**Three-legged walking robot driven by water muscles**

**Who and why**
- A robotics laboratory studies walking machines for wet, stepped places where electrical drives are unwelcome.
- It needs one robot that climbs a step and picks up small objects. Its own workshop builds and repairs it.

**What it must do**
- Walk on three legs and climb the laboratory's test stair: a lower tread 326 mm deep, a 100 mm riser and a landing 250 mm deep. Both are laid from loose concrete blocks.
- Raise its feet by one step height within 5 s.
- Hold a 0.5 kg object up to 40 mm wide.
- Reach 700 mm ahead of the centre of its stance, 250 mm to either side, and 100 mm up and down.
- Hold its pose when the pump stops.

**Limits**
- At most 30 kg dry, for two people to carry.
- At most 1.5 m long and 0.4 m wide, standing with the arm straight and without the tether.
- Nothing electrical on the robot.
- Indoor use on wet floors. It is worked from a remote station, with nobody within its reach.

**Existing water station**
- Clean water with corrosion inhibitor at 5 bar, relieved at 7 bar, 5 L/min in all.
- 24 separately valved lines, 21 for 6 mm tube and 3 for 4 mm tube.

**Making and service**
- One robot a year.
- A mid-priced machine: money may go into function, not appearance.
- The maker is a small machine shop, with no budget for moulds or casting patterns and one fitter for assembly.
- Any single worn muscle must be replaceable with hand tools.

# The design

**What the step demands**

With three legs, lifting one leaves two feet, and the robot balances on a line unless those feet are broad. I therefore walk as a person does on crutches. A broad middle foot carries everything while two side legs move; then the side legs carry while the middle foot swings.

The worst load on the middle leg comes when the body leans forward to put the side feet on the step. At 24 kg and 102 mm of lean, its lowest joint carries 24 × 9.81 × 0.102 = 24 N m. The payload raises that to about 28 N m.

**A middle leg that bends into an S**

The body must move along the stair while staying level. One long link with a hinge at each end would do it: 370 mm between hinges gives a 97 mm stride at ±7.5°. But the top hinge would spend 7.5° of its 20° on levelling. I add a bend in between, at a pitch of 185 mm. The two lower bends then make the stride, 2 × 185 × sin 15° = 96 mm, and the top one stays free to tilt the arm during a stride. The full 102 mm reach still takes 17° of it. This costs two lines and four muscles.

**Muscles sized by their shortening**

A muscle only pulls, so every hinge that muscles drive, except the jaws', has an opposed set. In the column, two 18 mm muscles a side pull on levers of 38 mm. Between the ends of its two plugs each muscle is 116.5 mm long when empty and 103.5 mm in mid-stroke, 11% shorter. At 20° the lever takes another 13 mm, which makes 22%.

I estimate 690 N per muscle in mid-stroke at 5 bar, so 2 × 690 × 0.038 = 52 N m. The shortened pair falls to about 28 N m at 15°. The stretched pair, which holds up a leaning column, should give 90 N m or more. All these pulls need a bench test.

The swollen muscle also sets the column's width. Its centre lies 18.5 mm from the cover, and its radius grows to about 18 mm. With 1.5 mm covers that makes a section 116 mm square.

Twelve column muscles on their own lines would bring the robot to 29 lines. Galleries drilled in the bulkheads join each pair, which leaves 23 of the station's 24.

**Side legs: cylinders, not muscles**

Setting a foot on the step takes 114 mm of lift: 100 mm of riser and 14 mm because the leaning column sinks. Another 30 mm of push below the standing position carries the middle foot over the landing. I give the legs 160 mm. A muscle shortening by 22% would need 727 mm of active length, and only 473 mm lies between tread and frame rail.

A 32 mm bore pushes with 804 mm² × 0.5 MPa = 402 N. A 25 mm bore gives 245 N, hardly more than the robot's dry weight of 235 N if one foot lands first. Two 12 mm guide rods keep each foot straight. The piston rod's end floats in the foot, so that it doesn't fight them.

The side foot is 64 mm wide and passes the 174 mm middle foot with 6 mm to spare, which puts the legs 125 mm from the centre.

**Heels for a foot that only half arrives**

At full lean the side foot's toe lies only 27 mm onto the landing, and the leg's axis is still 60 mm short of the edge. With the middle foot lifted, the robot would tip backwards. Each foot therefore gets a bought 25 mm bore cylinder that props its heel on the tread below, through two rollers. It needs 114 mm of travel and has 250 mm. Its 245 N exceeds half the robot's weight, 118 N.

**An arm balanced by a swinging tail**

Two boom joints and a wrist place the hand. The boom's pivots are 244 mm apart, but two sets of muscles, each 141 mm from seat to eye, don't fit end to end. I cross the pairs and anchor each in the farther bulkhead. A strut between the bulkheads takes the pull.

The boom's second joint lifts the hand. The payload asks 0.5 × 9.81 × 0.353 = 1.7 N m. An allowance of 1.5 kg for hand and wrist, 0.2 m out, adds 2.9 N m. The muscles should still give 8 N m at the end of travel. The wrist turns about an upright axis, so its muscles carry little of the weight.

The counterweight is a stainless tube with welded caps, 2.5 kg at 406 mm behind the column. At the length limit a 1.6 kg weight 645 mm back would balance as much. Swung by 20°, though, it would reach 203 mm sideways, past the feet. My tube reaches 121 mm. Swung opposite the hand it gives 2.46 × 0.081 = 0.20 kg m, against the payload's 0.5 × 0.315 = 0.16 kg m. The arm's own offset is left to the width of the middle foot, whose rubber feet stand 70 mm out and allow 24 × 0.070 = 1.7 kg m. The arm's share of that has to be worked out from its weighed pieces.

In the hand, one small muscle draws a cross pin, two links close the fingers and a spring opens them. That takes one line instead of two.

**Pieces for one robot**

Without moulds or patterns, nearly everything comes from plate, bar, tube and sheet.

- Cheeks, levers and feet are laser-cut 6061-T6 blanks with milled or drilled holes. Column bulkheads are milled from block, because they have ledges for the cheeks as well as galleries and ports.
- Covers are 5052-H32 sheet. Four corners with one fold each enclose a link.
- The frame is slotted S355 angle, 30 × 30 × 1.5 mm, painted white.
- Pins are hardened 420 stainless. In the boom one muscle pulls at the middle of its 10 mm lever pin, 44.3 mm from the middle of each lever. I size the pin for the muscle's 3.4 kN proof load, which makes 1,700 × 44.3 / 97 = 776 MPa. Annealed 304 would bend at that; 420 yields at about 1,300 MPa once hardened, which the piece list must still call for.
- Muscle plugs are turned brass. The swaged stainless ferrule locks the braid directly against the plug; the bladder only seals.
- Fingertips are printed PA12, as their sloping faces and spring seat would take several milling set-ups.

Heel cylinders, bushes, seals, hose and fittings are bought.

**Stops before the covers touch**

The column's covers would first meet at the lowest bend, at atan(13/58) + atan(14/58) = 26°. Horns on the levers meet a 12 mm steel rod at 17° in the two lower bends and at 21.5° at the top. Rubber rings soften the last degree.

**Tubes, assembly and service**

The column's lines run up its middle, beside the pivots, where bending hardly changes their length. All lines but the tail's two gather above and behind the frame into one tether; those two join it behind the counterweight. A cord to the rear uprights takes its pull off the fittings.

The fitter swages and proof-tests the muscles, then stacks the column from the foot upward and closes its covers. Frame, side legs, tail and boom follow as units, and the tether's plug comes last. Tubes that end inside a link are pushed in before its covers close. Each large muscle's eye is screwed in after its stud is tight and turned into line, so any muscle of a kind fits any of its ports. To change one, the frame is hung up, the lines are drained at the station, the covers and pins come out and the joint is parted.

**Check against the brief**

- **Climbing:** the landing has room for the middle foot, whose rubber feet span 236 mm of its 250 mm. With the rear ones 20 mm farther back they would span 256 mm and never fit. A foot shortened at the front would cut a balance margin that I estimate at only 16 mm at full reach with the payload. Three swings carry the foot 102 + 48 = 150 mm, 96 mm and 54 mm, 300 mm in all. Its rear edge starts 293 mm short of the landing, so it ends 300 − 293 = 7 mm past the edge, with 250 − 236 − 7 = 7 mm left in front. A full last swing of 96 mm would put the toes 35 mm over the far end. The gait itself, with those 7 mm, is to be tested.
- **Foot speed:** 100 mm at 30 mm/s takes 3.3 s. Both legs pushing use 2.9 L/min. To be tested with the full tether.
- **Object:** the jaws open to 51 mm at their narrowest, so the width is met. Pads that met flat when shut would slope by about 14° at 40 mm, and a round object would need friction of tan 14° = 0.25 to stay between them. I cant them by 6°, so that they meet at their ends when shut. At 40 mm they then slope by about 6°, which needs tan 6° = 0.11. Carrying the 0.5 kg asks for 4.9 / (2 × 45) = 0.05 at 30 mm, where I estimate 45 N on each pad, and for 4.9 / (2 × 25) = 0.10 on a thin object, where I estimate 25 N. A wet object may still slip out, so the grip is to be tested.
- **Reach:** met, at 801 mm ahead for 700, 315 mm sideways for 250 and 121 mm up and down for 100. Lifting the payload to full height rests on estimated pulls and is to be tested.
- **Holding the pose:** closed valves trap the water; creep is to be tested. Nothing on the robot holds a joint whose line bursts.
- **Mass:** estimated at 24 kg dry, to be weighed.
- **Size:** met, at about 1.3 m long with the tail's lines and 348 mm wide, where 1.5 m and 400 mm are allowed.
- **Station:** met, with 20 of its 21 lines of 6 mm and all 3 of 4 mm. Both legs pushing leave 2.1 of its 5 L/min for other moves.
- **No electrics:** met, as pump, valves and sensors stay at the station.
- **Wet floors:** the metals are stainless, anodised, plated or painted, and the feet stand on rubber, except for their heels' plastic rollers. Whether they grip wet concrete, and the loose blocks stay put, isn't shown: the friction that each pose needs has to be worked out, then tried on the wet stair.
- **Muscle replacement:** provided for, to be tried with hand tools.
- **Cost:** not costed; bought pieces, material and shop hours have to be priced before release.

Three weak spots remain. An empty robot sinks onto its stops and must hang in a stand. The open joints can pinch, even on trapped water with the pump stopped, so nobody may come within reach while the robot is worked, or put a hand into a joint before the lines are drained. At the start of a stride a rearward tether pull of about 235 × 49 / 727 = 16 N would tip it, so the tether must stay slack. Leaned back by more than 48 + 49 = 97 mm it would tip by itself, and the column can reach 185 × (sin 15° + sin 20°) = 111 mm, so it must not be leaned back beyond the 48 mm of a stride. To catch the robot then, or when a line bursts, the stand must reach over the stair and hold the frame on a slack safety line. Its strength and its way round the tether have to be worked out.

The model that follows still lacks the safety line and the hardening of the pins, and both hold up its release.

design.py (build123d, millimetres) builds the pieces and their assembly, and ends with product, the parts list, where each made piece names the folder of its shop programs. Part 1 of 3:

FILE: design.py
"""Three-legged water-muscle robot: a bending column as the middle leg, two telescopic side legs, a boom with a hand, and a tail with a counterweight."""

import functools
import math

from build123d import *


X, Y, Z = Vector(1, 0, 0), Vector(0, 1, 0), Vector(0, 0, 1)
BOTH = (-1, 1)
UP = (Align.CENTER, Align.CENTER, Align.MIN)
DOWN = (Align.CENTER, Align.CENTER, Align.MAX)

# Threads (major diameter, pitch, tap drill), clearance holes and fits. G1/8 is ISO 228.
THREADS = {"M3": (3, 0.5, 2.5), "M4": (4, 0.7, 3.3), "M5": (5, 0.8, 4.2), "M6": (6, 1, 5), "M8": (8, 1.25, 6.8),
           "M10x1.25": (10, 1.25, 8.8), "M22x1.5": (22, 1.5, 20.5), "G1/8": (9.73, 0.907, 8.8)}
CLEAR = {"M3": 3.4, "M4": 4.5, "M5": 5.5, "M6": 6.6, "M8": 9}
SINK = 2.24  # head of an ISO 10642 screw, in diameters
POINT = 118  # drill point
LEAD_IN = 0.4
REAM_STOCK, REAM_ROOM = 0.2, 1  # a reamed hole is drilled this much smaller, and a blind one this much deeper
PLAY = 0.04  # off a pin that turns in an H7 hole or a bush
END_PLAY, CLIP_PLAY, GROOVE_PLAY = 0.2, 0.3, 0.1  # along a pin: beside a bush or spacer, beside a clip, in a clip's groove
BUSH_PRESS = 0.06  # a bush is this much larger than its H7 seat
CIRCLIPS = {6: (5, 0.7), 8: (7.6, 0.8), 10: (9.6, 1), 12: (11.5, 1)}  # groove, thickness: DIN 6799 on 6, DIN 471 above
BUSHES = {6: (8, 4, 12), 8: (10, 7.5, 15), 10: (12, 10, 18), 12: (14, 9, 20)}  # outside, length, flange
FLANGE_T = 1
PIN_END = 2.6  # a pin stands this far out of its eye
DOWEL_D, DOWEL_L, DOWEL_IN, DOWEL_FIT = 4, 10, 5.5, 0.02  # ISO 2338: this deep and this tight in a lever, and this loose in the plate on it
WASHER = (6.4, 12, 1.6)  # ISO 7089 M6

# Test stair
BLOCK_L, BLOCK_W, STEP = 390, 190, 100
KERB_W = 60
BLOCK_CORE, CORE_PITCH, BLOCK_FROG = (80, 50, 16), 112, (36, 60, 14)  # a block's three cores, and the hollow in each end
STEP_EDGE, UPPER_EDGE, PIER_X = 146, -180, -430
LOWER_FRONT, UPPER_FRONT = -385, -360

# Section shared by column, boom and tail
LINK = 116
COVER_T, COVER_R, SLIT = 1.5, 1.5, 8
INSIDE = LINK / 2 - COVER_T
CHEEK_T, CHEEK_W = 6, 48
CORE = INSIDE - CHEEK_T  # from the middle to a cheek
LEVER_T, LEVER_BASE, LEVER_BOSS, LEVER_SCREW = 10, 15, 9, 20
LEVER_OUT = CORE - FLANGE_T - END_PLAY
LEVER_MID, LEVER_IN = LEVER_OUT - LEVER_T / 2, LEVER_OUT - LEVER_T
LEVER_PIN_D, SPACER_WALL = 10, 2
STOP_R, STOP_ROD_D, OVERRUN = 25, 12, 2  # a lever's horn meets the steel rod this many degrees past the range
ROOT_OVERRUN = 1.5  # the boom root stops sooner, before the frame's rails reach the trunk
PAD_D, PAD_BORE, PAD_L = 13, 10, 5  # a rubber ring in the rod's groove takes the last degree, under half of the horn's width
HORN_L, HORN_W, HUB = 5, 5, 13

# Column
BUFFER_D, BUFFER_H, BUFFER_STUD, FOOT_T = 30, 30, 20, 8
TOE, SPUR, FOOT_W, TOE_W = -125, 115, 174, 34
BUFFER_X, BUFFER_Y = (TOE + TOE_W / 2, SPUR - TOE_W / 2), (FOOT_W - TOE_W) / 2
PITCH = 185  # from bend to bend
BEND_Z = [STEP + BUFFER_H + FOOT_T - LEVER_BASE + k * PITCH for k in range(4)]  # the first is the foot link's origin
COLUMN_ARM, COLUMN_PIN_D, COLUMN_NOSE, COLUMN_NECK = 38, 12, 13, 44
BEND_RANGE, ROOT_RANGE = 15, 20
MUSCLE_Y, COLUMN_DOWEL = 30, 29
BULKHEAD_W, BULKHEAD_T, WINDOW, LEDGE_T, CHEEK_SCREW = 104, 18, (54, 66), 4, 12
GALLERY_Z = 5.5
CHEEK_FOOT = LEVER_BASE + LEDGE_T
CHEEK_SCREW_Z = LEVER_BASE + (LEDGE_T + BULKHEAD_T) / 2 + 1
COLUMN_SCREW, ROW = 14, 25  # cover screws: from the slit, from row to row
CHEEK_ROWS = [71 + k * ROW for k in range(3)]
HEAD_ROWS = [65, 65 + ROW]
COLUMN_COVERS = {"Shin cover": (37, 172, CHEEK_ROWS[1:]), "Thigh cover": (14, 169, CHEEK_ROWS[:2]),
                 "Trunk cover": (34, 143, CHEEK_ROWS[1:]), "Head cover": (14, 133, HEAD_ROWS)}  # from, to, screw rows, above the link's origin
TIE_W, TIE_H, TIE_T = 37, 36, 4

# Muscles: braid, bladder, barb, lock groove, length of the spigot, hose end from the eye's centre and from the seat
LARGE = dict(braid=18, bladder=16, barb=14, lock=13, crimp=15.5, neck=12.5, stand=5)
SMALL = dict(braid=12, bladder=10, barb=8, lock=8, crimp=13.5, neck=8, stand=12)
BEAD_L, LOCK_L, RIDGE_L, BARB_GROOVES, BARB_GROOVE = 1.5, 4.5, 1.5, (1, 3.5), 1.5  # along a spigot
FERRULE_T, SWAGE, BELL_L, BELL_RISE, BELL_R = 1, 0.3, 2.5, 1.2, 4  # wall, how far it is closed into the hose, and its bell mouth
TAPER, BLEND = 3.6, 13  # length and radius of a filled hose's cones, in heights of its swelling
PORT_STUD, PORT_BORE, PORT_FLATS = 9.5, 5, 22
PORT_CORNERS = round(PORT_FLATS / math.cos(math.radians(30)), 1)
PORT_RING, RING_SEAT = (11, 1.5), (14, 1.2)  # O-ring under a port plug, and the counterbore that squeezes it by 20%
EYE_D, EYE_W, EYE_END, EYE_SHANK, EYE_COLLAR = 20, 16, 9, 10.5, 2
SMALL_PORT_D, SMALL_PORT_FLATS, SMALL_STUD, SMALL_BORE = 16, 13, 16, 3
SMALL_EYE_D, SMALL_EYE_W, SMALL_EYE_END, SMALL_COLLAR, SMALL_PIN_D = 14, 10, 6, 1.5, 6

# White frame of slotted angle
ANGLE, ANGLE_T, ANGLE_R = 30, 1.5, 1.5
SLOT_PITCH, SLOT_TRAVEL, SLOTS = 52, 24, 6
UPRIGHT_X, UPRIGHT_FOOT, UPRIGHT_L, FIRST_SLOT = 106, 573, 315, 27  # the uprights end flush with the rails, clear of the trunk as the frame tilts
UPRIGHT_Y = LINK / 2 - ANGLE_T
BAR_L, BAR_Z = 306, BEND_Z[3] + HEAD_ROWS[1]
BAR_SCREWS = [SLOT_PITCH / 2 + s * (SLOT_TRAVEL / 2 - 1) for s in BOTH]  # into the head, at both ends of a cross bar's middle slots
GUSSET_X, GUSSET_DROP, GUSSET_WEB = 73, 57, 20
RAIL_L, RAIL_NOTCH = 330, 128
LEG_BAR_L, LEG_BAR_X, LEG_BAR_SPAN = 224, -12, 80

# Boom and tail
BOOM_Z = 620
BOOM_1_X, BOOM_L, TAIL_X = -204, 244, 168
BOOM_2_X = BOOM_1_X - BOOM_L
BOOM_ARM, BOOM_PIN_D, BOOM_NOSE, BOOM_NECK, BOOM_RANGE, BOOM_DOWEL = 30, 10, 11, 62, 20, 11
BOOM_ROW, BOOM_SCREW = 54, 18
BOOM_ROWS = [(BOOM_L + s * BOOM_ROW) / 2 for s in BOTH]  # bulkheads, from the pivot
WEB_T, WEB_HOLE, WEB_SCREW, STRUT_D = 16, 35, 8.5, 20  # boom bulkheads, and the strut between two
BOOM_GAP, ROOT_GAP, TAIL_GAP = 13, 12, 16  # from a pivot to the covers
ROOT_COVER_L, TAIL_COVER_L, ROOT_SCREW = 54, 181, 32
GROMMET, GROMMETS = (10, 7, 14, 2), (41, 57)  # hole, bore, flange and its thickness; places from the boom's pivot
PLATE_T, PLATE_WINDOW = 8, (62, 66)
POST_D, POST_Y, POST_Z = 14, UPRIGHT_Y - ANGLE / 2, 32
RAIL_Z = BOOM_Z - POST_Z - ANGLE / 2
WEIGHT_X, WEIGHT_D, WEIGHT_L, WEIGHT_TOP = 406, 80, 266, 660
WEIGHT_BORE, WEIGHT_LID, WEIGHT_PLUG = 75, 4, 10  # its wall brings the centre of mass over the middle of the centre foot
U_BOLT_D, U_BOLT_SEAT, U_BOLT_LEG, U_BOLT_THREAD = 6, 1, 56, 16
U_BOLT_R = WEIGHT_D / 2 - U_BOLT_SEAT + U_BOLT_D / 2
SADDLE_T, SADDLE_H, SADDLE_GAP, SADDLE_DEPTH, SADDLE_SCREW = 12, 76, 40, 6, 14
SADDLE_FACE = WEIGHT_X - TAIL_X - math.sqrt(WEIGHT_D**2 - SADDLE_GAP**2) / 2  # from the tail's pivot

# Wrist and hand; the hand's sizes run from the wrist towards the tip
WRIST_X, WRIST_ARM, WRIST_PIN_D, WRIST_RANGE = -540, 25, 8, 30
WRIST_BAR_T, WRIST_BAR_Z, WRIST_BAR_W, WRIST_SCREW = 8, 24, 80, 20
WRIST_PLATE_W, WRIST_PLATE_FLAT = 2 * INSIDE - 4, 64  # an octagon
WRIST_WINDOWS = [(0, 30, 66, 8), (-40, 14, 50, 6), (40, 14, 50, 6)]  # place, width, height, corner
BAR_WINDOW, BAR_SHOULDER = (-34, 32, 40, 8), (33.4, 43.4)
WRIST_BAR_L = BOOM_2_X - LEVER_BASE - PLATE_T - WRIST_X
WRIST_IN, WRIST_OUT = WRIST_BAR_Z - WRIST_BAR_T / 2, WRIST_BAR_Z + WRIST_BAR_T / 2
HAND_IN = WRIST_OUT + FLANGE_T + END_PLAY
HAND_T, HAND_W, HAND_NOSE = 4, 82, 12
HAND_OUT = HAND_IN + HAND_T
WALL_T, WALL_START, WALL_END, WRIST_PAD_T = 6, 9, 150, 3
WALL_SCREWS, WALL_EDGE, SIDE_START = (30, 115), 3.3, 20
SIDE_SCREWS, SIDE_PATTERN = (50, 130), (18, 24)
WALL_WINDOWS = [(sum(SIDE_SCREWS) / 2, 44, 40, 6), (27, 14, 30, 5), (SIDE_SCREWS[0], 50, 16, 1)]  # a full wrist muscle swells into these
HAND_SLOT_X, HAND_SLOT_Y, HAND_SLOT = 82, 16, (84, 20)  # the hand's tubes come in through these
HAND_POST_W, HAND_POST_T, WRIST_SEAT, JAW_SEAT = 16, 8, 138, 30
CROSS_X, FINGER_X, FINGER_Y, CRANK_Y, JAW_SWING = 142, 164, 31, 7, 8
CROSS_TRAVEL = 3.6
FINGER_T, FINGER_TAIL, FINGER_L, FINGER_RIM, TIP_L = 2, 8, 81, 14, 111
FINGER_OUT = HAND_W / 2 + COVER_T
FINGER_PIVOT, FINGER_CRANK = FINGER_OUT - FINGER_Y, FINGER_OUT - CRANK_Y  # from the finger's back
TIP_W, TIP_START, TIP_LOW, TIP_SCREWS = 46, 17, 19, 58
JAW_PAD, PAD_SLOPE = (28, 42, 2), 2  # its slope to the finger's back keeps a pad within about 6 degrees of an object's side
JAW_LINK_T, JAW_LINK_W = 2, 12
JAW_LINK_L = math.hypot(FINGER_X - CROSS_X, CRANK_Y)
SPRING_X, SPRING_FLOOR, SPRING_D, SPRING_WIRE, SPRING_COILS, SPRING_FREE = 28, 15, 16, 1.2, 7, 76
SPRING_L = 2 * (FINGER_OUT - SPRING_FLOOR)

# Side legs
LEG_X, LEG_Y = -18, 125
LEG_LIFT, LEG_PUSH = 130, 30
LEG_PLATE_T, LEG_FLANGE_T, LEG_LOW = 10, 12, 254
LEG_TOP = RAIL_Z - ANGLE_T - LEG_PLATE_T
BARREL_D, BARREL_BORE, CAP_H, SPIGOT, PILOT_D, PILOT_H = 36, 32, 20, 10, 26, 2
BARREL_Z = LEG_LOW + LEG_FLANGE_T + CAP_H
BARREL_L = LEG_TOP - CAP_H - BARREL_Z
BARREL_RING, RING_FLOOR, RING_GROOVE = (27, 3), 27, 4
ROD_D, ROD_SEAL, ROD_THREAD = 12, (20, 5), 19
ROD_BUSH_L, WIPER = 6, (20, 4, 6)  # the wiper's case, its depth, and its height with the lip
ROD_FLATS, ROD_FLATS_Z = 10, (2, 10)  # for a spanner, just over the foot
ROD_SPIGOT, ROD_FLOAT, ROD_END_PLAY, HEAD_SEAT = 9, 0.3, 0.1, (13, 3.5)  # the piston rod's end in the foot, and the seat of a screw's head there
PISTON_BOSS, PISTON_FLATS, PISTON_FLATS_L = 22, 19, 8
PISTON_Z = BARREL_Z + SPIGOT + LEG_PUSH
PISTON_L = BARREL_L - 2 * SPIGOT - LEG_PUSH - LEG_LIFT
PORT_FLAT, CAP_PORT, CAP_BORE = 16.5, 12, 17  # a cap's port: its face from the axis, its centre from the plate, the bore that it opens into
GUIDE_X, GUIDE_TOP, TIE_ROD, TIE_ROD_L = 41, 604, 17, 324
LEG_BOLT = (28, LEG_BAR_SPAN / 2 - ANGLE / 2)
SOLE_T, SIDE_FOOT_L, SIDE_FOOT_W, SIDE_TOE = 3, 190, 64, -87
SOLE_HOLES = (14, 12)  # under an M6 and an M5 head
FOOT_TOP = STEP + SOLE_T + FOOT_T
# Each foot has a heel cylinder that props it on the step below, on two rollers, and stands drawn in
HEEL_X, HEEL_W, HEEL_POSTS, STAY_X, HEEL_Y = 176, 46, (86, 120), 155, 15  # from the leg's axis
HEEL_POST_D, HEEL_POST_L, HEEL_PLATE_T = 10, 57, 10
HEEL_SEAT = FOOT_TOP + HEEL_POST_L + HEEL_PLATE_T
HEEL_STROKE, HEEL_BODY_L, HEEL_CAP_D, HEEL_CAP_L, HEEL_NOSE, HEEL_ROD_OUT = 250, 314, 30, 17, 22, 50  # ISO 6432, 25 bore, without a rear eye
ROLLER_D, ROLLER_W, AXLE_D, AXLE_X = 40, 10, 8, 13  # the axle lies behind the rod, so that the rollers clear the riser
HEEL_GUIDE_D, HEEL_GUIDE_Y, HEEL_GUIDE_L, HEEL_LUG = 10, 26, 295, 12
YOKE_T, YOKE_X, YOKE_Y = 12, (-9, 20), (-10, 36)  # from the rod
AXLE_Y, ROLLER_IN = sum(YOKE_Y) / 2, (YOKE_Y[1] - YOKE_Y[0]) / 2 + END_PLAY
YOKE_Z = (ROLLER_D - YOKE_T) / 2
HEEL_DROP = HEEL_SEAT - HEEL_ROD_OUT - YOKE_Z  # from the rollers to the step below
HEEL_LID_T, HEEL_LID_SEAT, HEEL_LID_GRIP = 6, 2.5, 1.5

# Tubes and push-in fittings: thread and its length, hexagon and its height, an elbow's body, its outlet's height and its reach
TUBE, THIN_TUBE = 6, 4
FITTINGS = {TUBE: ("G1/8", 6, 13, 5, 12.8, 14, 21), THIN_TUBE: ("M5", 4, 8, 4, 10.5, 12, 18.5)}
STRAIGHT_D, STRAIGHT_H, PUSHED_IN = 11.8, 19, {TUBE: 17, THIN_TUBE: 15}
CLIP_X, CLIP_RISE, CLIP_PITCH, CLIP_W, CLIP_T = BOOM_1_X - BOOM_ROWS[1], 2.5, 4.4, 10, 4
BUNDLE_PITCH, TIE_CORD, WRAP_CORD, WRAP_PITCH = 6.6, 3, 2.5, 14
COUPLING_D, COUPLING_L, COUPLING_PITCH, FAN_L = 96, 80, 14, 110  # the tubes fan out to the plug's pitch over this length
BUNDLE, SOCKETS = ([((row - 2) * pitch * math.sqrt(3) / 2, (k - (count - 1) / 2) * pitch) for row, count in enumerate((4, 5, 6, 5, 4)) for k in range(count)]
                   for pitch in (BUNDLE_PITCH, COUPLING_PITCH))  # 24 places across the tether and across its plug; the last is spare
THIN_SLOTS = (14, 12, 6)  # the near and the far wrist muscle, and the jaws


# Features. Each one is cut in the part that is being built, and noted for the thread list and the machines.

FEATURES, noted = {}, []


def piece(make):
    """Builds a piece once, and keeps the list of its holes, grooves and threads under the function's name."""
    @functools.cache
    @functools.wraps(make)
    def build():
        noted.clear()
        part = make()
        FEATURES[make.__name__] = list(noted)
        return part
    return build


def facing(point, way, across=None):
    """The place at point whose z axis looks along way."""
    return Plane(Vector(point), x_dir=across, z_dir=way).location


def grid(xs, ys, zs):
    return [(x, y, z) for x in xs for y in ys for z in zs]


def pm(size):
    return (-size, size)


def sink_hole(kind, points, into, section, **sizes):
    """Takes a turned section (radius, depth) out at each point."""
    with Locations(*[facing(p, into) for p in points]):
        add(Solid.revolve(Face(Wire.make_polygon([(r, 0, z) for r, z in section])), 360, Axis.Z), mode=Mode.SUBTRACT)
    noted.extend(dict(kind=kind, at=tuple(Vector(p)), into=tuple(into), **sizes) for p in points)


def drill_tip(d):
    return d / 2 / math.tan(math.radians(POINT / 2))


def drilled(d, depth, points, into=-Z, blind=False):
    sink_hole("drill", points, into, [(0, 0), (d / 2, 0), (d / 2, depth), (0, depth + drill_tip(d) * blind)], d=d, depth=depth, blind=blind)


def counterbored(d, depth, points, into=-Z):
    sink_hole("seat", points, into, [(0, 0), (d / 2, 0), (d / 2, depth), (0, depth)], d=d, depth=depth, blind=True)


def reamed(d, depth, points, into=-Z, blind=False):
    """An H7 hole with a lead-in."""
    core, deep = round(d - REAM_STOCK, 1), depth + REAM_ROOM
    end = [(core / 2, depth), (core / 2, deep), (0, deep + drill_tip(core))] if blind else [(0, depth)]
    sink_hole("ream", points, into, [(0, 0), (d / 2 + LEAD_IN, 0), (d / 2, LEAD_IN), (d / 2, depth), *end], d=d, drill=core, depth=depth, blind=blind)


def reamed_both_ways(d, depth, points, into=-Z):
    """An H7 hole right through, with a lead-in at each end."""
    reamed(d, depth, points, into)
    reamed(d, depth, [Vector(p) + into * depth for p in points], -into)


def countersunk(size, depth, points, into=-Z):
    d, head = CLEAR[size], SINK * THREADS[size][0]
    sink_hole("sink", points, into, [(0, 0), (head / 2, 0), (d / 2, (head - d) / 2), (d / 2, depth), (0, depth)], d=d, depth=depth, head=head, blind=False)


def tapped(size, depth, points, into=-Z, blind=False):
    """A thread at its major diameter; a blind one is drilled two and a half pitches deeper."""
    d, pitch, core = THREADS[size]
    deep = depth + round(2.5 * pitch, 1) * blind
    end = [(core / 2, depth), (core / 2, deep), (0, deep + drill_tip(core))] if blind else [(0, depth)]
    sink_hole("tap", points, into, [(0, 0), (d / 2, 0), (d / 2, depth), *end], size=size, d=core, depth=deep, thread=depth, blind=blind)


def turned(*steps, edge=0.5):
    """Revolves steps (diameter, from z, to z[, chamfer]) about Z, and chamfers their outer corners."""
    outline = []
    for k, (d, low, high, *own) in enumerate(steps):
        before, after = steps[k - 1][0] if k else 0, steps[k + 1][0] if k + 1 < len(steps) else 0
        first, last = (min(own[0] if own else edge, max(d - other, 0) / 4) for other in (before, after))
        outline += [(d / 2 - first, low), (d / 2, low + first)] if first else [(d / 2, low)]
        outline += [(d / 2, high - last), (d / 2 - last, high)] if last else [(d / 2, high)]
    with BuildSketch(Plane.XZ) as half:
        Polygon((0, steps[0][1]), *outline, (0, steps[-1][2]), align=None)
    revolve(half.sketch, axis=Axis.Z)
    noted.append(dict(kind="outline", points=outline))


def groove(d, low, high, ramp=0):
    """With a ramp, its upper flank rises by that much at 45 degrees."""
    flank = [(d / 2 + ramp, high + ramp)] if ramp else []
    with BuildSketch(Plane.XZ) as section:
        Polygon((d / 2, low), (WEIGHT_D, low), (WEIGHT_D, high + ramp), *flank, (d / 2, high), align=None)
    revolve(section.sketch, axis=Axis.Z, mode=Mode.SUBTRACT)
    noted.append(dict(kind="groove", d=d, low=low, high=high, ramp=ramp))


def threaded(size, tip, root):
    """An outside thread from its tip to the shoulder at root, with a relief of two pitches."""
    d, pitch, _ = THREADS[size]
    end = root + math.copysign(round(2 * pitch, 1), tip - root)
    groove(round(d - 1.45 * pitch, 1), *sorted((root, end)))
    noted.append(dict(kind="thread", size=size, tip=tip, end=end))


def lead_ins(part, bore, size):
    """Chamfers both ends of a turned piece's bore."""
    chamfer(part.edges().filter_by(GeomType.CIRCLE).group_by(SortBy.RADIUS)[0], size)
    noted.append(dict(kind="bore", d=bore, lead_in=size))


def flats(across, low, high, ways=(Y, -Y), reach=WEIGHT_D):
    """Flats on a round piece, each half of across from the axis."""
    with Locations(*[facing(way * (across / 2) + Z * ((low + high) / 2), way, Z) for way in ways]):
        Box(high - low, reach, reach, align=UP, mode=Mode.SUBTRACT)
    noted.extend(dict(kind="flat", way=tuple(way), at=across / 2, low=low, high=high) for way in ways)


def outline(*corners):
    """A face through corners (x, y[, radius])."""
    with BuildSketch() as shape:
        Polygon(*[c[:2] for c in corners], align=None)
        for x, y, *radius in corners:
            if radius:
                fillet(shape.vertices().sort_by_distance((x, y, 0))[0], radius[0])
    face = shape.face()
    return face if face.normal_at().Z > 0 else -face


def about_y(*half):
    """Corners of the right half, from the bottom up, and their mirror images."""
    return outline(*half, *[(-c[0], *c[1:]) for c in reversed(half) if c[0]])


def about_x(*half):
    """Corners of the upper half, from right to left, and their mirror images."""
    return outline(*half, *[(c[0], -c[1], *c[2:]) for c in reversed(half) if c[1]])


def turn(x, y, degrees):
    a = math.radians(degrees)
    return x * math.cos(a) - y * math.sin(a), x * math.sin(a) + y * math.cos(a)


def folded_angle(length, leg, t, r, corner):
    """An angle along X, with its outer faces on z = 0 and y = 0 and its four free corners rounded."""
    with BuildPart() as angle:
        extrude(Plane.YZ * outline((0, 0, r + t), (leg, 0), (leg, t), (t, t, r), (t, leg), (0, leg)), length, dir=X)
        fillet(angle.edges().filter_by(GeomType.LINE).group_by(SortBy.LENGTH)[0], corner)
    return angle.part


FLANGES = (Plane.XY, Plane((0, 0, 0), x_dir=X, z_dir=-Y))  # an angle's outer faces: x along it, y from the corner


# Covers and frame

def cover(start, end, rows, screw, bolts=(), notches=()):
    """One of the four corner covers of a link. On its lying flange, bolts take the place of the last row's screw."""
    screws = [(row, screw, CLEAR["M4"]) for row in rows] + [(place, 0, GROMMET[0]) for place in notches]
    lying = screws[:-1] + [(rows[-1], bolt, CLEAR["M6"]) for bolt in bolts] if bolts else screws
    with BuildPart() as part:
        add(folded_angle(end - start, (LINK - SLIT) / 2, COVER_T, COVER_R, corner=2))
        for flange, holes in zip(FLANGES, (lying, screws)):
            with BuildSketch(flange):
                for along, across, d in holes:
                    with Locations((along - start, LINK / 2 - across)):
                        Circle(d / 2)
            extrude(amount=COVER_T, both=True, mode=Mode.SUBTRACT)
    return part.part


@piece
def make_shin_cover():
    return cover(*COLUMN_COVERS["Shin cover"], COLUMN_SCREW)


@piece
def make_thigh_cover():
    return cover(*COLUMN_COVERS["Thigh cover"], COLUMN_SCREW)


@piece
def make_trunk_cover():
    return cover(*COLUMN_COVERS["Trunk cover"], COLUMN_SCREW)


@piece
def make_head_cover():
    return cover(*COLUMN_COVERS["Head cover"], COLUMN_SCREW, bolts=BAR_SCREWS)


@piece
def make_mirrored_head_cover():
    with BuildPart() as part:
        add(make_head_cover())
        mirror(about=Plane((0, 0, 0), z_dir=Y - Z), mode=Mode.REPLACE)
    return part.part


@piece
def make_root_cover():
    return cover(ROOT_GAP, ROOT_GAP + ROOT_COVER_L, [LEVER_BASE + PLATE_T / 2], ROOT_SCREW, notches=GROMMETS)


@piece
def make_boom_cover():
    return cover(BOOM_GAP, BOOM_L - BOOM_GAP, BOOM_ROWS, BOOM_SCREW)


@piece
def make_tail_cover():
    return cover(TAIL_GAP, TAIL_GAP + TAIL_COVER_L, BOOM_ROWS, BOOM_SCREW)


@piece
def make_slit_tie():
    """Joins two covers behind a side slit."""
    with BuildPart() as part:
        with BuildSketch():
            RectangleRounded(TIE_W, TIE_H, 3)
        extrude(amount=TIE_T)
        tapped("M4", TIE_T, grid(pm(COLUMN_SCREW), pm(ROW / 2), [TIE_T]))
    return part.part


@piece
def make_tube_clip():
    """A bridge under two cover screws, through which the hand's three tubes can slide."""
    with BuildPart() as part:
        with BuildSketch():
            SlotCenterToCenter(2 * BOOM_SCREW, CLIP_W, rotation=90)
        extrude(amount=CLIP_T)
        extrude(Plane.YZ * about_y((2 * CLIP_PITCH + 2, 0), (2 * CLIP_PITCH, 2 * CLIP_RISE + 2.5, 2)), CLIP_W / 2, both=True)
        Box(CLIP_W, 3 * CLIP_PITCH + 0.4, 2 * CLIP_RISE, align=UP, mode=Mode.SUBTRACT)
        with Locations((0, BOOM_SCREW), (0, -BOOM_SCREW)):
            Hole(CLEAR["M4"] / 2)
    return part.part


def slotted_angle(length, lying, standing):
    """Slotted angle, with the slots' centres on its lying and its standing flange."""
    with BuildPart() as part:
        add(folded_angle(length, ANGLE, ANGLE_T, ANGLE_R, corner=4))
        for flange, slots in zip(FLANGES, (lying, standing)):
            with BuildSketch(flange):
                with Locations(*[(x, ANGLE / 2) for x in slots]):
                    SlotCenterToCenter(SLOT_TRAVEL, CLEAR["M6"])
            extrude(amount=ANGLE_T, both=True, mode=Mode.SUBTRACT)
    return part.part


def slot_row(length, count):
    return [length / 2 + (k - (count - 1) / 2) * SLOT_PITCH for k in range(count)]


@piece
def make_upright():
    slots = [FIRST_SLOT + k * SLOT_PITCH for k in range(SLOTS)]
    return slotted_angle(UPRIGHT_L, slots, slots)


@piece
def make_cross_bar():
    return slotted_angle(BAR_L, slot_row(BAR_L, SLOTS), slot_row(BAR_L, SLOTS))


@piece
def make_rail():
    """Carries the side legs. A notch in one flange lets the frame tilt on the column."""
    slots = slot_row(RAIL_L, 5)
    with BuildPart() as part:
        add(slotted_angle(RAIL_L, slots, slots[::4]))
        with BuildSketch(FLANGES[1]):
            with Locations(*[(RAIL_L / 2 + y, ANGLE / 2) for y in pm(LEG_Y + LEG_BOLT[1])]):
                Circle(CLEAR["M6"] / 2)
            with Locations((RAIL_L / 2, ANGLE / 2)):
                Rectangle(RAIL_NOTCH, ANGLE)
        extrude(amount=ANGLE_R + ANGLE_T, both=True, mode=Mode.SUBTRACT)
    return part.part


@piece
def make_leg_bar():
    ends = UPRIGHT_X - ANGLE / 2
    return slotted_angle(LEG_BAR_L, [LEG_BAR_L / 2 + x for x in (*pm(ends), *pm(LEG_BOLT[0]))], slot_row(LEG_BAR_L, 4))


@piece
def make_gusset():
    """Corner plate between a cross bar and an upright; the origin is their common bolt."""
    half, reach = ANGLE / 2, UPRIGHT_X + ANGLE / 2 - GUSSET_X
    with BuildPart() as part:
        extrude(outline((half, half, 3), (-reach - 11, half, 3), (-reach - 11, -half, 3), (-half - GUSSET_WEB, -half, 6),
                        (-half, -half - GUSSET_WEB, 6), (-half, -GUSSET_DROP - 11, 3), (half, -GUSSET_DROP - 11, 3)), ANGLE_T)
        with Locations((0, 0), (-reach, 0), (0, -GUSSET_DROP)):
            Hole(CLEAR["M6"] / 2)
    return part.part


# Pieces of the muscle joints

def lever(arm, pin, dowel, swing, overrun=OVERRUN):
    """Pivot eye, two muscle pins, two dowels in its seat, and two horns that meet the stop rod."""
    stop = swing + overrun
    face, tip, back = (turn(STOP_ROD_D / 2 + a, -b, stop) for a, b in ((0, 0), (0, STOP_R + HORN_L), (HORN_W, STOP_R + HORN_L)))
    root = (face[0] + (HUB + face[1]) * math.tan(math.radians(stop)), -HUB)
    with BuildPart() as part:
        extrude(about_y((*root, 3), (*tip, 2), (*back, 2), (STOP_R, -LEVER_BOSS, 3), (arm + LEVER_BOSS, -LEVER_BOSS, 8),
                        (arm + LEVER_BOSS, 7, 6), (arm - 2, LEVER_BASE)), LEVER_T)
        reamed(BUSHES[pin][0], LEVER_T, [(0, 0, LEVER_T)])
        reamed_both_ways(LEVER_PIN_D, LEVER_T, grid(pm(arm), [0], [LEVER_T]))
        tapped("M5", 13.5, grid(pm(LEVER_SCREW), [LEVER_BASE], [LEVER_T / 2]), -Y, blind=True)
        reamed(DOWEL_D - DOWEL_FIT, DOWEL_IN + 0.5, grid(pm(dowel), [LEVER_BASE], [LEVER_T / 2]), -Y, blind=True)
    return part.part


@piece
def make_column_lever():
    return lever(COLUMN_ARM, COLUMN_PIN_D, COLUMN_DOWEL, BEND_RANGE)


@piece
def make_root_lever():
    return lever(COLUMN_ARM, COLUMN_PIN_D, COLUMN_DOWEL, ROOT_RANGE, ROOT_OVERRUN)


@piece
def make_boom_lever():
    return lever(BOOM_ARM, BOOM_PIN_D, BOOM_DOWEL, BOOM_RANGE)


def lever_seats(thick, dowel, face):
    """Holes for the screws and the dowels of two levers that lie against the plate's face at that height."""
    drilled(CLEAR["M5"], thick, grid(pm(LEVER_SCREW), pm(LEVER_MID), [thick]))
    reamed(DOWEL_D + DOWEL_FIT, thick, grid(pm(dowel), pm(LEVER_MID), [face]), -Z if face else Z)


def cheek_outline(nose, length, shoulder):
    """A cheek below its pivot: round nose, neck, and the broad part under the covers."""
    with BuildSketch() as shape:
        add(about_y((CHEEK_W / 2, -length), (CHEEK_W / 2, -shoulder - 12, 8), (nose, -shoulder, 8), (nose, 0)))
        Circle(nose)
    return shape.sketch


def slit_slot(low, high):
    """A slot in a cheek, behind the covers' slit."""
    with BuildSketch() as slot:
        with Locations((0, (low + high) / 2)):
            SlotOverall(high - low, SLIT, rotation=90)
    extrude(slot.sketch, CHEEK_T, mode=Mode.SUBTRACT)


@piece
def make_column_cheek():
    """Stands on the bulkhead's ledge and carries the pivot pin of the link above."""
    with BuildPart() as part:
        extrude(cheek_outline(COLUMN_NOSE, PITCH - CHEEK_FOOT, COLUMN_NECK), CHEEK_T)
        slit_slot(CHEEK_ROWS[1] + 4 - PITCH, -STOP_R - 9)
        slit_slot(CHEEK_SCREW_Z + 10 - PITCH, CHEEK_ROWS[1] - 4 - PITCH)
        reamed_both_ways(COLUMN_PIN_D, CHEEK_T, [(0, 0, CHEEK_T)])
        countersunk("M5", CHEEK_T, [(0, -STOP_R, CHEEK_T)])
        countersunk("M5", CHEEK_T, grid(pm(CHEEK_SCREW), [CHEEK_SCREW_Z - PITCH], [CHEEK_T]))
        tapped("M4", CHEEK_T, grid(pm(COLUMN_SCREW), [row - PITCH for row in CHEEK_ROWS], [CHEEK_T]))
    return part.part


@piece
def make_head_cheek():
    """Carries a cross bar of the frame on four screws."""
    low, high = HEAD_ROWS
    wing = BAR_SCREWS[1] + 9
    with BuildPart() as part:
        extrude(about_y((CHEEK_W / 2, CHEEK_FOOT), (CHEEK_W / 2, low - 3, 10), (wing, high - 8, 6), (wing, high + 10, 6)), CHEEK_T)
        slit_slot(CHEEK_SCREW_Z + 10, high - 12)
        countersunk("M5", CHEEK_T, grid(pm(CHEEK_SCREW), [CHEEK_SCREW_Z], [CHEEK_T]))
        tapped("M4", CHEEK_T, grid(pm(COLUMN_SCREW), [low], [CHEEK_T]))
        tapped("M6", CHEEK_T, [(s * x, high, CHEEK_T) for s in BOTH for x in BAR_SCREWS])
    return part.part


@piece
def make_boom_cheek():
    """Screwed to the nearer bulkhead of a link, and carries the pivot pin at its end."""
    with BuildPart() as part:
        extrude(cheek_outline(BOOM_NOSE, BOOM_ROWS[1] + WEB_T / 2, BOOM_NECK), CHEEK_T)
        slit_slot(8 - BOOM_ROWS[0], -STOP_R - 9)
        slit_slot(2 - BOOM_ROWS[1], -BOOM_ROWS[0] - 8)
        reamed_both_ways(BOOM_PIN_D, CHEEK_T, [(0, 0, CHEEK_T)])
        countersunk("M5", CHEEK_T, [(0, -STOP_R, CHEEK_T)])
        countersunk("M4", CHEEK_T, grid(pm(WEB_SCREW), [-BOOM_ROWS[0]], [CHEEK_T]))
        drilled(CLEAR["M4"], CHEEK_T, grid(pm(BOOM_SCREW), [-row for row in BOOM_ROWS], [CHEEK_T]))
    return part.part


@piece
def make_tail_strap():
    """Ties the saddle to the tail's bulkheads; the origin is the tail's pivot."""
    with BuildPart() as part:
        extrude(about_y((CHEEK_W / 2, 1 - SADDLE_FACE, 2), (CHEEK_W / 2, WEB_T / 2 - BOOM_ROWS[0], 2)), CHEEK_T)
        slit_slot(8 - BOOM_ROWS[1], -BOOM_ROWS[0] - 2)
        slit_slot(SADDLE_T - SADDLE_FACE, -BOOM_ROWS[1] - 8)
        countersunk("M4", CHEEK_T, grid(pm(WEB_SCREW), [-BOOM_ROWS[1]], [CHEEK_T]))
        countersunk("M4", CHEEK_T, grid(pm(SADDLE_SCREW), [SADDLE_T / 2 + 1 - SADDLE_FACE], [CHEEK_T]))
        drilled(CLEAR["M4"], CHEEK_T, grid(pm(BOOM_SCREW), [-row for row in BOOM_ROWS], [CHEEK_T]))
    return part.part


def bulkhead(ported):
    """Base of a column link: levers below, cheeks on its two ledges, tubes through its window."""
    with BuildPart() as part:
        with BuildSketch():
            RectangleRounded(BULKHEAD_W, 2 * CORE, 4)
        extrude(amount=BULKHEAD_T)
        ledge = [(CHEEK_W / 2, INSIDE), (CHEEK_W / 2 + 8, CORE, 8), (BULKHEAD_W / 2, CORE, 4)]
        extrude(about_y(*[(x, -y, *r) for x, y, *r in ledge], *reversed(ledge)), LEDGE_T)
        with BuildSketch():
            RectangleRounded(WINDOW[0] if ported else BULKHEAD_W - 20, WINDOW[1], 10)
        extrude(amount=BULKHEAD_T, mode=Mode.SUBTRACT)
        lever_seats(BULKHEAD_T, COLUMN_DOWEL, 0)
        for s in BOTH:
            tapped("M5", 11.5, grid(pm(CHEEK_SCREW), [s * CORE], [CHEEK_SCREW_Z - LEVER_BASE]), Y * -s, blind=True)
        if ported:  # each gallery joins the fitting in its middle to two muscles, and is plugged at both ends
            drilled(THREADS["M6"][2], 2 * CORE, grid(pm(COLUMN_ARM), [CORE], [GALLERY_Z]), -Y)
            for s in BOTH:
                tapped("M6", 8, grid(pm(COLUMN_ARM), [s * CORE], [GALLERY_Z]), Y * -s)
            tapped("G1/8", PORT_STUD + 1.5, grid(pm(COLUMN_ARM), (-MUSCLE_Y, 0, MUSCLE_Y), [BULKHEAD_T]), blind=True)
            counterbored(*RING_SEAT, grid(pm(COLUMN_ARM), pm(MUSCLE_Y), [BULKHEAD_T]))
    return part.part


@piece
def make_column_bulkhead():
    return bulkhead(ported=True)


@piece
def make_head_bulkhead():
    return bulkhead(ported=False)


@piece
def make_boom_bulkhead():
    """Anchors one pair of muscles and lets the other pair through; tubes pass in its corners."""
    arm = CHEEK_W / 2
    with BuildPart() as part:
        extrude(about_y((arm, -CORE), (arm, -arm, 7), (CORE, -arm), (CORE, arm), (arm, arm, 7), (arm, CORE)), WEB_T)
        with Locations((0, BOOM_ARM), (0, -BOOM_ARM)):
            Hole(WEB_HOLE / 2)
        drilled(CLEAR["M6"], WEB_T, [(0, 0, WEB_T)])
        tapped("G1/8", WEB_T, grid(pm(BOOM_ARM), [0], [WEB_T]))
        counterbored(*RING_SEAT, grid(pm(BOOM_ARM), [0], [WEB_T]))
        for s in BOTH:
            tapped("M4", 10, grid([s * CORE], pm(BOOM_SCREW), [WEB_T / 2]), X * -s, blind=True)
            tapped("M4", 7.5, grid([s * CORE], pm(WEB_SCREW), [WEB_T / 2]), X * -s, blind=True)
            tapped("M4", 10, grid(pm(BOOM_SCREW), [s * CORE], [WEB_T / 2]), Y * -s, blind=True)
    return part.part


@piece
def make_root_plate():
    """Carries the levers of the boom's or the tail's first joint, on four posts."""
    with BuildPart() as part:
        with BuildSketch():
            RectangleRounded(2 * INSIDE, 2 * INSIDE, 12)
            RectangleRounded(*PLATE_WINDOW, 8, mode=Mode.SUBTRACT)
        extrude(amount=PLATE_T)
        lever_seats(PLATE_T, BOOM_DOWEL, PLATE_T)
        drilled(CLEAR["M6"], PLATE_T, grid(pm(POST_Y), pm(POST_Z), [PLATE_T]))
        for s in BOTH:
            tapped("M4", 6, grid([s * INSIDE], pm(ROOT_SCREW), [PLATE_T / 2]), X * -s, blind=True)
            tapped("M4", 6, grid(pm(ROOT_SCREW), [s * INSIDE], [PLATE_T / 2]), Y * -s, blind=True)
    return part.part


@piece
def make_wrist_plate():
    """Carries the levers of the boom's second joint on one side, and the wrist's bars on the other."""
    half, flat = WRIST_PLATE_W / 2, WRIST_PLATE_FLAT / 2
    with BuildPart() as part:
        with BuildSketch():
            add(about_x((half, flat, 6), (flat, half, 6), (-flat, half, 6), (-half, flat, 6)))
            for x, *size in WRIST_WINDOWS:
                with Locations((x, 0)):
                    RectangleRounded(*size, mode=Mode.SUBTRACT)
        extrude(amount=PLATE_T)
        lever_seats(PLATE_T, BOOM_DOWEL, PLATE_T)
        drilled(CLEAR["M4"], PLATE_T, grid(pm(WRIST_BAR_Z), pm(WRIST_SCREW), [PLATE_T]))
    return part.part


def post(d, length, size, deep, ends=BOTH):
    """A round post from z = 0, tapped at its ends."""
    with BuildPart() as part:
        turned((d, 0, length))
        for s in ends:
            tapped(size, deep, [(0, 0, length * (s > 0))], Z * -s, blind=True)
    return part.part


def root_post_length(pivot):
    return abs(pivot) - LEVER_BASE - PLATE_T - UPRIGHT_X - ANGLE_T


@piece
def make_boom_post():
    return post(POST_D, root_post_length(BOOM_1_X), "M6", 14)


@piece
def make_tail_post():
    return post(POST_D, root_post_length(TAIL_X), "M6", 14)


@piece
def make_stop_rod():
    """Spaces two cheeks, and stops the levers' horns beside its two rubber rings."""
    with BuildPart() as part:
        add(post(STOP_ROD_D, 2 * CORE, "M5", 12))
        for s in BOTH:
            groove(PAD_BORE, *sorted(CORE + s * (LEVER_IN + along) for along in (0, PAD_L)))
    return part.part


@piece
def make_strut():
    """Joins a link's two bulkheads and takes its muscles' pull, so that the covers can come off."""
    return post(STRUT_D, BOOM_ROW - WEB_T, "M6", 11)


def sleeve(d, bore, length):
    with BuildPart() as part:
        Cylinder(d / 2, length, align=UP)
        Hole(bore / 2)
    return part.part


@piece
def make_stop_pad():
    return sleeve(PAD_D, PAD_BORE, PAD_L)


def spacer(length, pin_d=LEVER_PIN_D):
    """Keeps a muscle's eye in its place on its pin."""
    with BuildPart() as part:
        turned((pin_d + 2 * SPACER_WALL, 0, length), edge=0.3)
        drilled(pin_d + 0.2, length, [(0, 0, length)])
        if pin_d == LEVER_PIN_D:
            lead_ins(part, pin_d + 0.2, 2 * LEAD_IN)
    return part.part


@piece
def make_column_spacer():
    return spacer(2 * MUSCLE_Y - EYE_W - 2 * END_PLAY)


@piece
def make_boom_spacer():
    return spacer(LEVER_IN - EYE_W / 2 - 2 * END_PLAY)


def pin(d, half, face):
    """A pin about its middle, with a DIN 471 or DIN 6799 groove just outside the face that it is held by."""
    root, thick = CIRCLIPS[d]
    with BuildPart() as part:
        turned((d - PLAY, -half, half))
        for s in BOTH:
            groove(root, *sorted((s * (face + CLIP_PLAY), s * (face + CLIP_PLAY + thick + GROOVE_PLAY))))
    return part.part


@piece
def make_column_pin():
    return pin(COLUMN_PIN_D, INSIDE + PIN_END, INSIDE)


@piece
def make_boom_pin():
    return pin(BOOM_PIN_D, INSIDE + PIN_END, INSIDE)


@piece
def make_lever_pin():
    return pin(LEVER_PIN_D, LEVER_OUT + PIN_END, LEVER_OUT)


@piece
def make_wrist_pin():
    return pin(WRIST_PIN_D, HAND_OUT + PIN_END, HAND_OUT)


@piece
def make_heel_axle():
    return pin(AXLE_D, ROLLER_IN + ROLLER_W + PIN_END, ROLLER_IN + ROLLER_W)


@piece
def make_finger_pin():
    return pin(SMALL_PIN_D, HAND_OUT + PIN_END, HAND_OUT)


SHORT_PIN_CLIP = WRIST_IN - CIRCLIPS[SMALL_PIN_D][1] - GROOVE_PLAY - 2 * CLIP_PLAY


@piece
def make_short_pin():
    """Lever pin of the wrist, clipped inside the bars; also a finger's crank pin, which the hand plates keep in."""
    return pin(SMALL_PIN_D, WRIST_OUT + 0.6, SHORT_PIN_CLIP)


@piece
def make_wrist_spacer():
    return spacer(SHORT_PIN_CLIP - SMALL_EYE_W / 2 - END_PLAY, SMALL_PIN_D)


@piece
def make_jaw_spacer():
    return spacer(HAND_IN - SMALL_EYE_W / 2 - JAW_LINK_T - 3 * END_PLAY, SMALL_PIN_D)


# Muscles
# At each end the ferrule is swaged down behind the plug's ridge, and locks the braid there between metal and metal; the braid's end
# is fused to a bead behind the ferrule. The bladder ends at the ridge, and only seals. Each end is proof-tested to 3.4 kN, a small one to 1.4.

def lock_depth(size):
    return (size["bladder"] - size["lock"]) / 2


def barb_start(size):
    return LOCK_L + lock_depth(size) + RIDGE_L


def hose_plug(size, *steps):
    """Turns the steps, and above them the hose's spigot: lock groove, ridge, and a barb with two grooves."""
    start = steps[-1][2]
    barb = start + barb_start(size)
    turned(*steps, (size["bladder"], start, barb, 0.2), (size["barb"], barb, start + size["crimp"]))
    groove(size["lock"], start, start + LOCK_L, ramp=lock_depth(size))
    for along in BARB_GROOVES:
        groove(size["barb"] - 1, barb + along, barb + along + BARB_GROOVE)


@piece
def make_port_plug():
    """Fixed end of a large muscle: G1/8 stud, and a hexagon for a box spanner that is slid over the empty muscle."""
    top = LARGE["stand"] + LARGE["crimp"]
    with BuildPart() as part:
        hose_plug(LARGE, (THREADS["G1/8"][0], -PORT_STUD, 0, 0.7), (PORT_CORNERS, 0, LARGE["stand"], 0.8))
        with BuildSketch(Plane.XY.offset(-PORT_STUD)):
            RegularPolygon(PORT_FLATS / 2, 6, major_radius=False)
        extrude(amount=top + PORT_STUD, mode=Mode.INTERSECT)
        threaded("G1/8", -PORT_STUD, 0)
        drilled(PORT_BORE, top + PORT_STUD, [(0, 0, top)])
    return part.part


@piece
def make_eye_plug():
    """Moving end of a large muscle, from the hose's end; the eye screws into it."""
    with BuildPart() as part:
        hose_plug(LARGE, (LARGE["braid"], -EYE_COLLAR, 0, 0.3))
        tapped("M8", EYE_SHANK + 0.5, [(0, 0, -EYE_COLLAR)], Z, blind=True)
    return part.part


@piece
def make_muscle_eye():
    """Turned into line with its pin once the muscle's stud is tight, by a quarter turn at most either way; the pin then keeps it from turning."""
    tip = -EYE_END - EYE_SHANK
    with BuildPart() as part:
        turned((THREADS["M8"][0], tip, -EYE_END, 0.9), (EYE_D, -EYE_END, EYE_END))
        threaded("M8", tip, -EYE_END)
        flats(EYE_W, -EYE_END, EYE_END)
        reamed_both_ways(LEVER_PIN_D, EYE_W, [(0, EYE_W / 2, 0)], -Y)
    return part.part


@piece
def make_small_eye_plug():
    """Moving end of a small muscle, about the centre of its eye."""
    with BuildPart() as part:
        hose_plug(SMALL, (SMALL_EYE_D, -SMALL_EYE_END, SMALL["neck"]))
        flats(SMALL_EYE_W, -SMALL_EYE_END, SMALL["neck"] - SMALL_COLLAR)
        reamed_both_ways(SMALL_PIN_D, SMALL_EYE_W, [(0, SMALL_EYE_W / 2, 0)], -Y)
    return part.part


SMALL_PORT_Z = SMALL["stand"] / 2


@piece
def make_small_port_plug():
    """Fixed end of a small muscle: M6 stud, and a body with an M5 port in its side."""
    top = SMALL["stand"] + SMALL["crimp"]
    with BuildPart() as part:
        hose_plug(SMALL, (THREADS["M6"][0], -SMALL_STUD, 0, 0.8), (SMALL_PORT_D, 0, SMALL["stand"]))
        threaded("M6", -SMALL_STUD, 0)
        drilled(SMALL_BORE, top - SMALL_PORT_Z + 3, [(0, 0, top)], blind=True)
        flats(SMALL_PORT_FLATS, 0, SMALL["stand"])
        tapped("M5", 5.4, [(0, SMALL_PORT_FLATS / 2, SMALL_PORT_Z)], -Y, blind=True)
    return part.part


def over_ridge(size, r, start):
    """Corners of a face that lies round the lock groove from start, climbs its ramp, and has the radius r over the ridge."""
    low = r - lock_depth(size)
    return [(low, start), (low, LOCK_L), (r, LOCK_L + lock_depth(size))]


def ferrule(size):
    """As swaged, from the hose's end. It squeezes the bladder by up to 30%, and its bell mouth keeps its edge off the swelling braid."""
    def wall(r):
        return [*over_ridge(size, r, BEAD_L), (r, size["crimp"] - 1, BELL_R), (r + BELL_RISE, size["crimp"] - 1 + BELL_L)]

    bore = size["braid"] / 2 - SWAGE
    with BuildPart() as part:
        revolve(Plane.XZ * outline(*wall(bore + FERRULE_T), *reversed(wall(bore))), axis=Axis.Z)
    return part.part


@piece
def make_ferrule():
    return ferrule(LARGE)


@piece
def make_small_ferrule():
    return ferrule(SMALL)


def unswaged(size, swaged):
    """The ring that a ferrule is swaged from; it slides over the braid. It has its bell mouth already, as the dies only close it."""
    top = BEAD_L + round(swaged.volume / (math.pi * (size["braid"] + FERRULE_T) * FERRULE_T), 1)
    bore, rise, edge = size["braid"] / 2, BELL_RISE - SWAGE, 0.2
    r, bell = bore + FERRULE_T, round(rise * BELL_L / BELL_RISE, 1)
    outside = [(r - edge, BEAD_L), (r, BEAD_L + edge), (r, top - bell), (r + rise, top - edge), (r + rise - edge, top)]
    with BuildPart() as part:
        revolve(Plane.XZ * outline((bore, BEAD_L), *outside, (bore + rise, top), (bore, top - bell)), axis=Axis.Z)
    noted.extend([dict(kind="outline", points=outside), dict(kind="bell", d=2 * (bore + rise), depth=bell, end=top)])
    return part.part


@piece
def ferrule_blank():
    return unswaged(LARGE, make_ferrule())


@piece
def small_ferrule_blank():
    return unswaged(SMALL, make_small_ferrule())


def hose(size, span, belly, layer):
    """The bladder or the braid of a muscle that is span from seat to eye, filled to mid-stroke."""
    length, crimp = span - size["stand"] - size["neck"], size["crimp"]
    swell = (belly - size["braid"]) / 2
    braid, bladder, barb = (size[name] / 2 for name in ("braid", "bladder", "barb"))

    def wall(end, thinned=0):
        r = end[-1][0]
        half = [*end, (r, crimp), (r + swell + thinned, crimp + TAPER * swell, BLEND * swell)]
        return [*half, *[(x, length - z, *radius) for x, z, *radius in reversed(half)]]

    if layer == "braid":
        outer, inner = wall([(braid, 0), (braid, BEAD_L), *over_ridge(size, braid, BEAD_L)]), wall(over_ridge(size, bladder, 0))
    else:
        outer, inner = wall([(bladder, barb_start(size))]), wall([(barb, barb_start(size))], 0.3 * (bladder - barb))
    with BuildPart() as part:
        revolve(Plane.XZ * outline(*outer, *reversed(inner)), axis=Axis.Z)
    return part.part


# Size, seat to eye, belly in mid-stroke, and the empty braid's angle and cut length.
# In mid-stroke and at the end of the range, at 5 bar, less the bladder's stretch and 10% of friction:
#            shortened by     pulls, N     belly at the end   room for it
#   Column   11% and 22%     690 and 300         36               38
#   Boom     10% and 20%     590 and 280         33               35
#   Wrist    12% and 24%     280 and  90         25               28
#   Jaw       5% and 10%     400 and 280         20               21
MUSCLES = {"Column": (LARGE, PITCH - LEVER_BASE - BULKHEAD_T, 30, 20, 147.5), "Boom": (LARGE, BOOM_ROWS[1] - WEB_T / 2, 27.5, 22, 134),
           "Wrist": (SMALL, WRIST_SEAT, 21, 19, 130.5), "Jaw": (SMALL, CROSS_X - JAW_SEAT, 17, 19, 95.5)}

# Counterweight

@piece
def make_weight_tube():
    length = WEIGHT_L - 2 * WEIGHT_LID
    band = length + WEIGHT_LID - (WEIGHT_TOP - BOOM_Z)
    with BuildPart() as part:
        turned((WEIGHT_D, 0, length), edge=0.3)
        groove(WEIGHT_D - 2 * U_BOLT_SEAT, band - U_BOLT_D / 2, band + U_BOLT_D / 2)  # the U-bolt lies in it
        Hole(WEIGHT_BORE / 2 - 0.5)
        for z, way in ((0, Z), (length, -Z)):
            counterbored(WEIGHT_BORE, WEIGHT_PLUG + 2, [(0, 0, z)], way)
    return part.part


@piece
def make_weight_cap():
    """TIG-welded round its rim; its tapped hole vents the tube and takes trim weights."""
    with BuildPart() as part:
        turned((WEIGHT_BORE - 0.1, -WEIGHT_PLUG, 0, 1), (WEIGHT_D, 0, WEIGHT_LID, 0.3))
        tapped("M8", WEIGHT_LID + WEIGHT_PLUG, [(0, 0, -WEIGHT_PLUG)], Z)
    return part.part


@piece
def make_u_bolt():
    with BuildPart() as part:
        with BuildLine() as path:
            Line((U_BOLT_R, -U_BOLT_LEG), (U_BOLT_R, 0))
            CenterArc((0, 0), U_BOLT_R, 0, 180)
            Line((-U_BOLT_R, 0), (-U_BOLT_R, -U_BOLT_LEG))
        with BuildSketch(Plane((U_BOLT_R, -U_BOLT_LEG, 0), z_dir=Y)):
            Circle(U_BOLT_D / 2)
        sweep(path=path.line)
    noted.extend(dict(kind="stud", size="M6", tip=(x, -U_BOLT_LEG, 0), end=(x, U_BOLT_THREAD - U_BOLT_LEG, 0)) for x in pm(U_BOLT_R))
    return part.part


@piece
def make_saddle():
    """The counterweight is drawn against the two edges of its channel."""
    with BuildPart() as part:
        Box(2 * CORE, SADDLE_H, SADDLE_T, align=UP)
        with Locations((0, 0, SADDLE_T)):
            Box(SADDLE_GAP, SADDLE_H, SADDLE_DEPTH, align=DOWN, mode=Mode.SUBTRACT)
        noted.append(dict(kind="flat", way=tuple(Z), at=SADDLE_T - SADDLE_DEPTH, low=-SADDLE_GAP / 2, high=SADDLE_GAP / 2))
        drilled(CLEAR["M6"], SADDLE_T, grid(pm(U_BOLT_R), [0], [SADDLE_T]))
        for s in BOTH:
            tapped("M4", 7.5, grid([s * CORE], pm(SADDLE_SCREW), [SADDLE_T / 2 - 1]), X * -s, blind=True)
    return part.part


# Wrist and hand

@piece
def make_wrist_bar():
    """Reaches from the wrist plate to the wrist's pivot; its shoulders stop the hand 2 degrees past the range."""
    pad, boss = WALL_START - WRIST_PAD_T, WRIST_ARM + 6.5
    shoulder = [turn(pad, y, WRIST_RANGE + 2) for y in BAR_SHOULDER]
    with BuildPart() as part:
        with BuildSketch():
            add(about_x((10, 8, 10), (6.5, boss, 6), (shoulder[0][0], boss, 1), (*shoulder[1], 2), (-26, WRIST_BAR_W / 2, 6), (-WRIST_BAR_L, WRIST_SCREW + 7)))
            with Locations((BAR_WINDOW[0], 0)):
                RectangleRounded(*BAR_WINDOW[1:], mode=Mode.SUBTRACT)
        extrude(amount=WRIST_BAR_T)
        reamed(BUSHES[WRIST_PIN_D][0], WRIST_BAR_T, [(0, 0, WRIST_BAR_T)])
        reamed(SMALL_PIN_D, WRIST_BAR_T, grid([0], pm(WRIST_ARM), [WRIST_BAR_T]))
        tapped("M4", 9.5, grid([-WRIST_BAR_L], pm(WRIST_SCREW), [WRIST_BAR_T / 2]), X, blind=True)
    return part.part


HAND_POSTS = [(JAW_SEAT - HAND_POST_T / 2, 0), *[(WRIST_SEAT + HAND_POST_T / 2, y) for y in pm(WRIST_ARM)]]
WALL_Y = HAND_W / 2 - WALL_EDGE


@piece
def make_hand_plate():
    """Top or bottom of the hand. Its slot guides the cross pin and ends the jaws' travel."""
    with BuildPart() as part:
        with BuildSketch():
            add(about_x((FINGER_X + 9, HAND_W / 2, 9), (SIDE_START, HAND_W / 2, 3), (-HAND_NOSE, 5, 10)))
            with Locations((CROSS_X, 0)):
                SlotCenterToCenter(2 * CROSS_TRAVEL, SMALL_PIN_D + 0.2, mode=Mode.SUBTRACT)
            with Locations(*[(HAND_SLOT_X, y) for y in pm(HAND_SLOT_Y)]):
                SlotOverall(*HAND_SLOT, mode=Mode.SUBTRACT)
        extrude(amount=HAND_T)
        reamed(WRIST_PIN_D, HAND_T, [(0, 0, HAND_T)])
        reamed(SMALL_PIN_D, HAND_T, grid([FINGER_X], pm(FINGER_Y), [HAND_T]))
        drilled(CLEAR["M4"], HAND_T, [(x, y, HAND_T) for x, y in HAND_POSTS])
        drilled(CLEAR["M3"], HAND_T, grid(WALL_SCREWS, pm(WALL_Y), [HAND_T]))
    return part.part


def side_screws(z):
    return [(x + dx, y, z) for x in SIDE_SCREWS for dx in pm(SIDE_PATTERN[0] / 2) for y in pm(SIDE_PATTERN[1] / 2)]


@piece
def make_hand_wall():
    with BuildPart() as part:
        with BuildSketch():
            add(about_x((WALL_END, HAND_IN), (WALL_START, HAND_IN)))
            for x, *size in WALL_WINDOWS:
                with Locations((x, 0)):
                    RectangleRounded(*size, mode=Mode.SUBTRACT)
        extrude(amount=WALL_T)
        tapped("M3", WALL_T, side_screws(WALL_T))
        for s in BOTH:
            tapped("M3", 7, grid(WALL_SCREWS, [s * HAND_IN], [WALL_T - WALL_EDGE]), Y * -s, blind=True)
    return part.part


@piece
def make_hand_cover():
    with BuildPart() as part:
        extrude(about_x((WALL_END, HAND_OUT, 2), (SIDE_START, HAND_OUT, 2)), COVER_T)
        with Locations(*side_screws(0)):
            Hole(CLEAR["M3"] / 2)
    return part.part


@piece
def make_hand_post():
    """Anchors a small muscle between the hand plates."""
    with BuildPart() as part:
        Box(2 * HAND_IN, HAND_POST_W, HAND_POST_T, align=UP)
        drilled(CLEAR["M6"], HAND_POST_T, [(0, 0, HAND_POST_T)])
        for s in BOTH:
            tapped("M4", 9.5, [(s * HAND_IN, 0, HAND_POST_T / 2)], X * -s, blind=True)
    return part.part


@piece
def make_wrist_pad():
    with BuildPart() as part:
        Box(2 * HAND_IN, WALL_T, WRIST_PAD_T, align=UP)
    return part.part


def tip_screws(z):
    return grid([TIP_SCREWS + dx for dx in pm(SIDE_PATTERN[0] / 2)], pm(SIDE_PATTERN[1] / 2), [z])
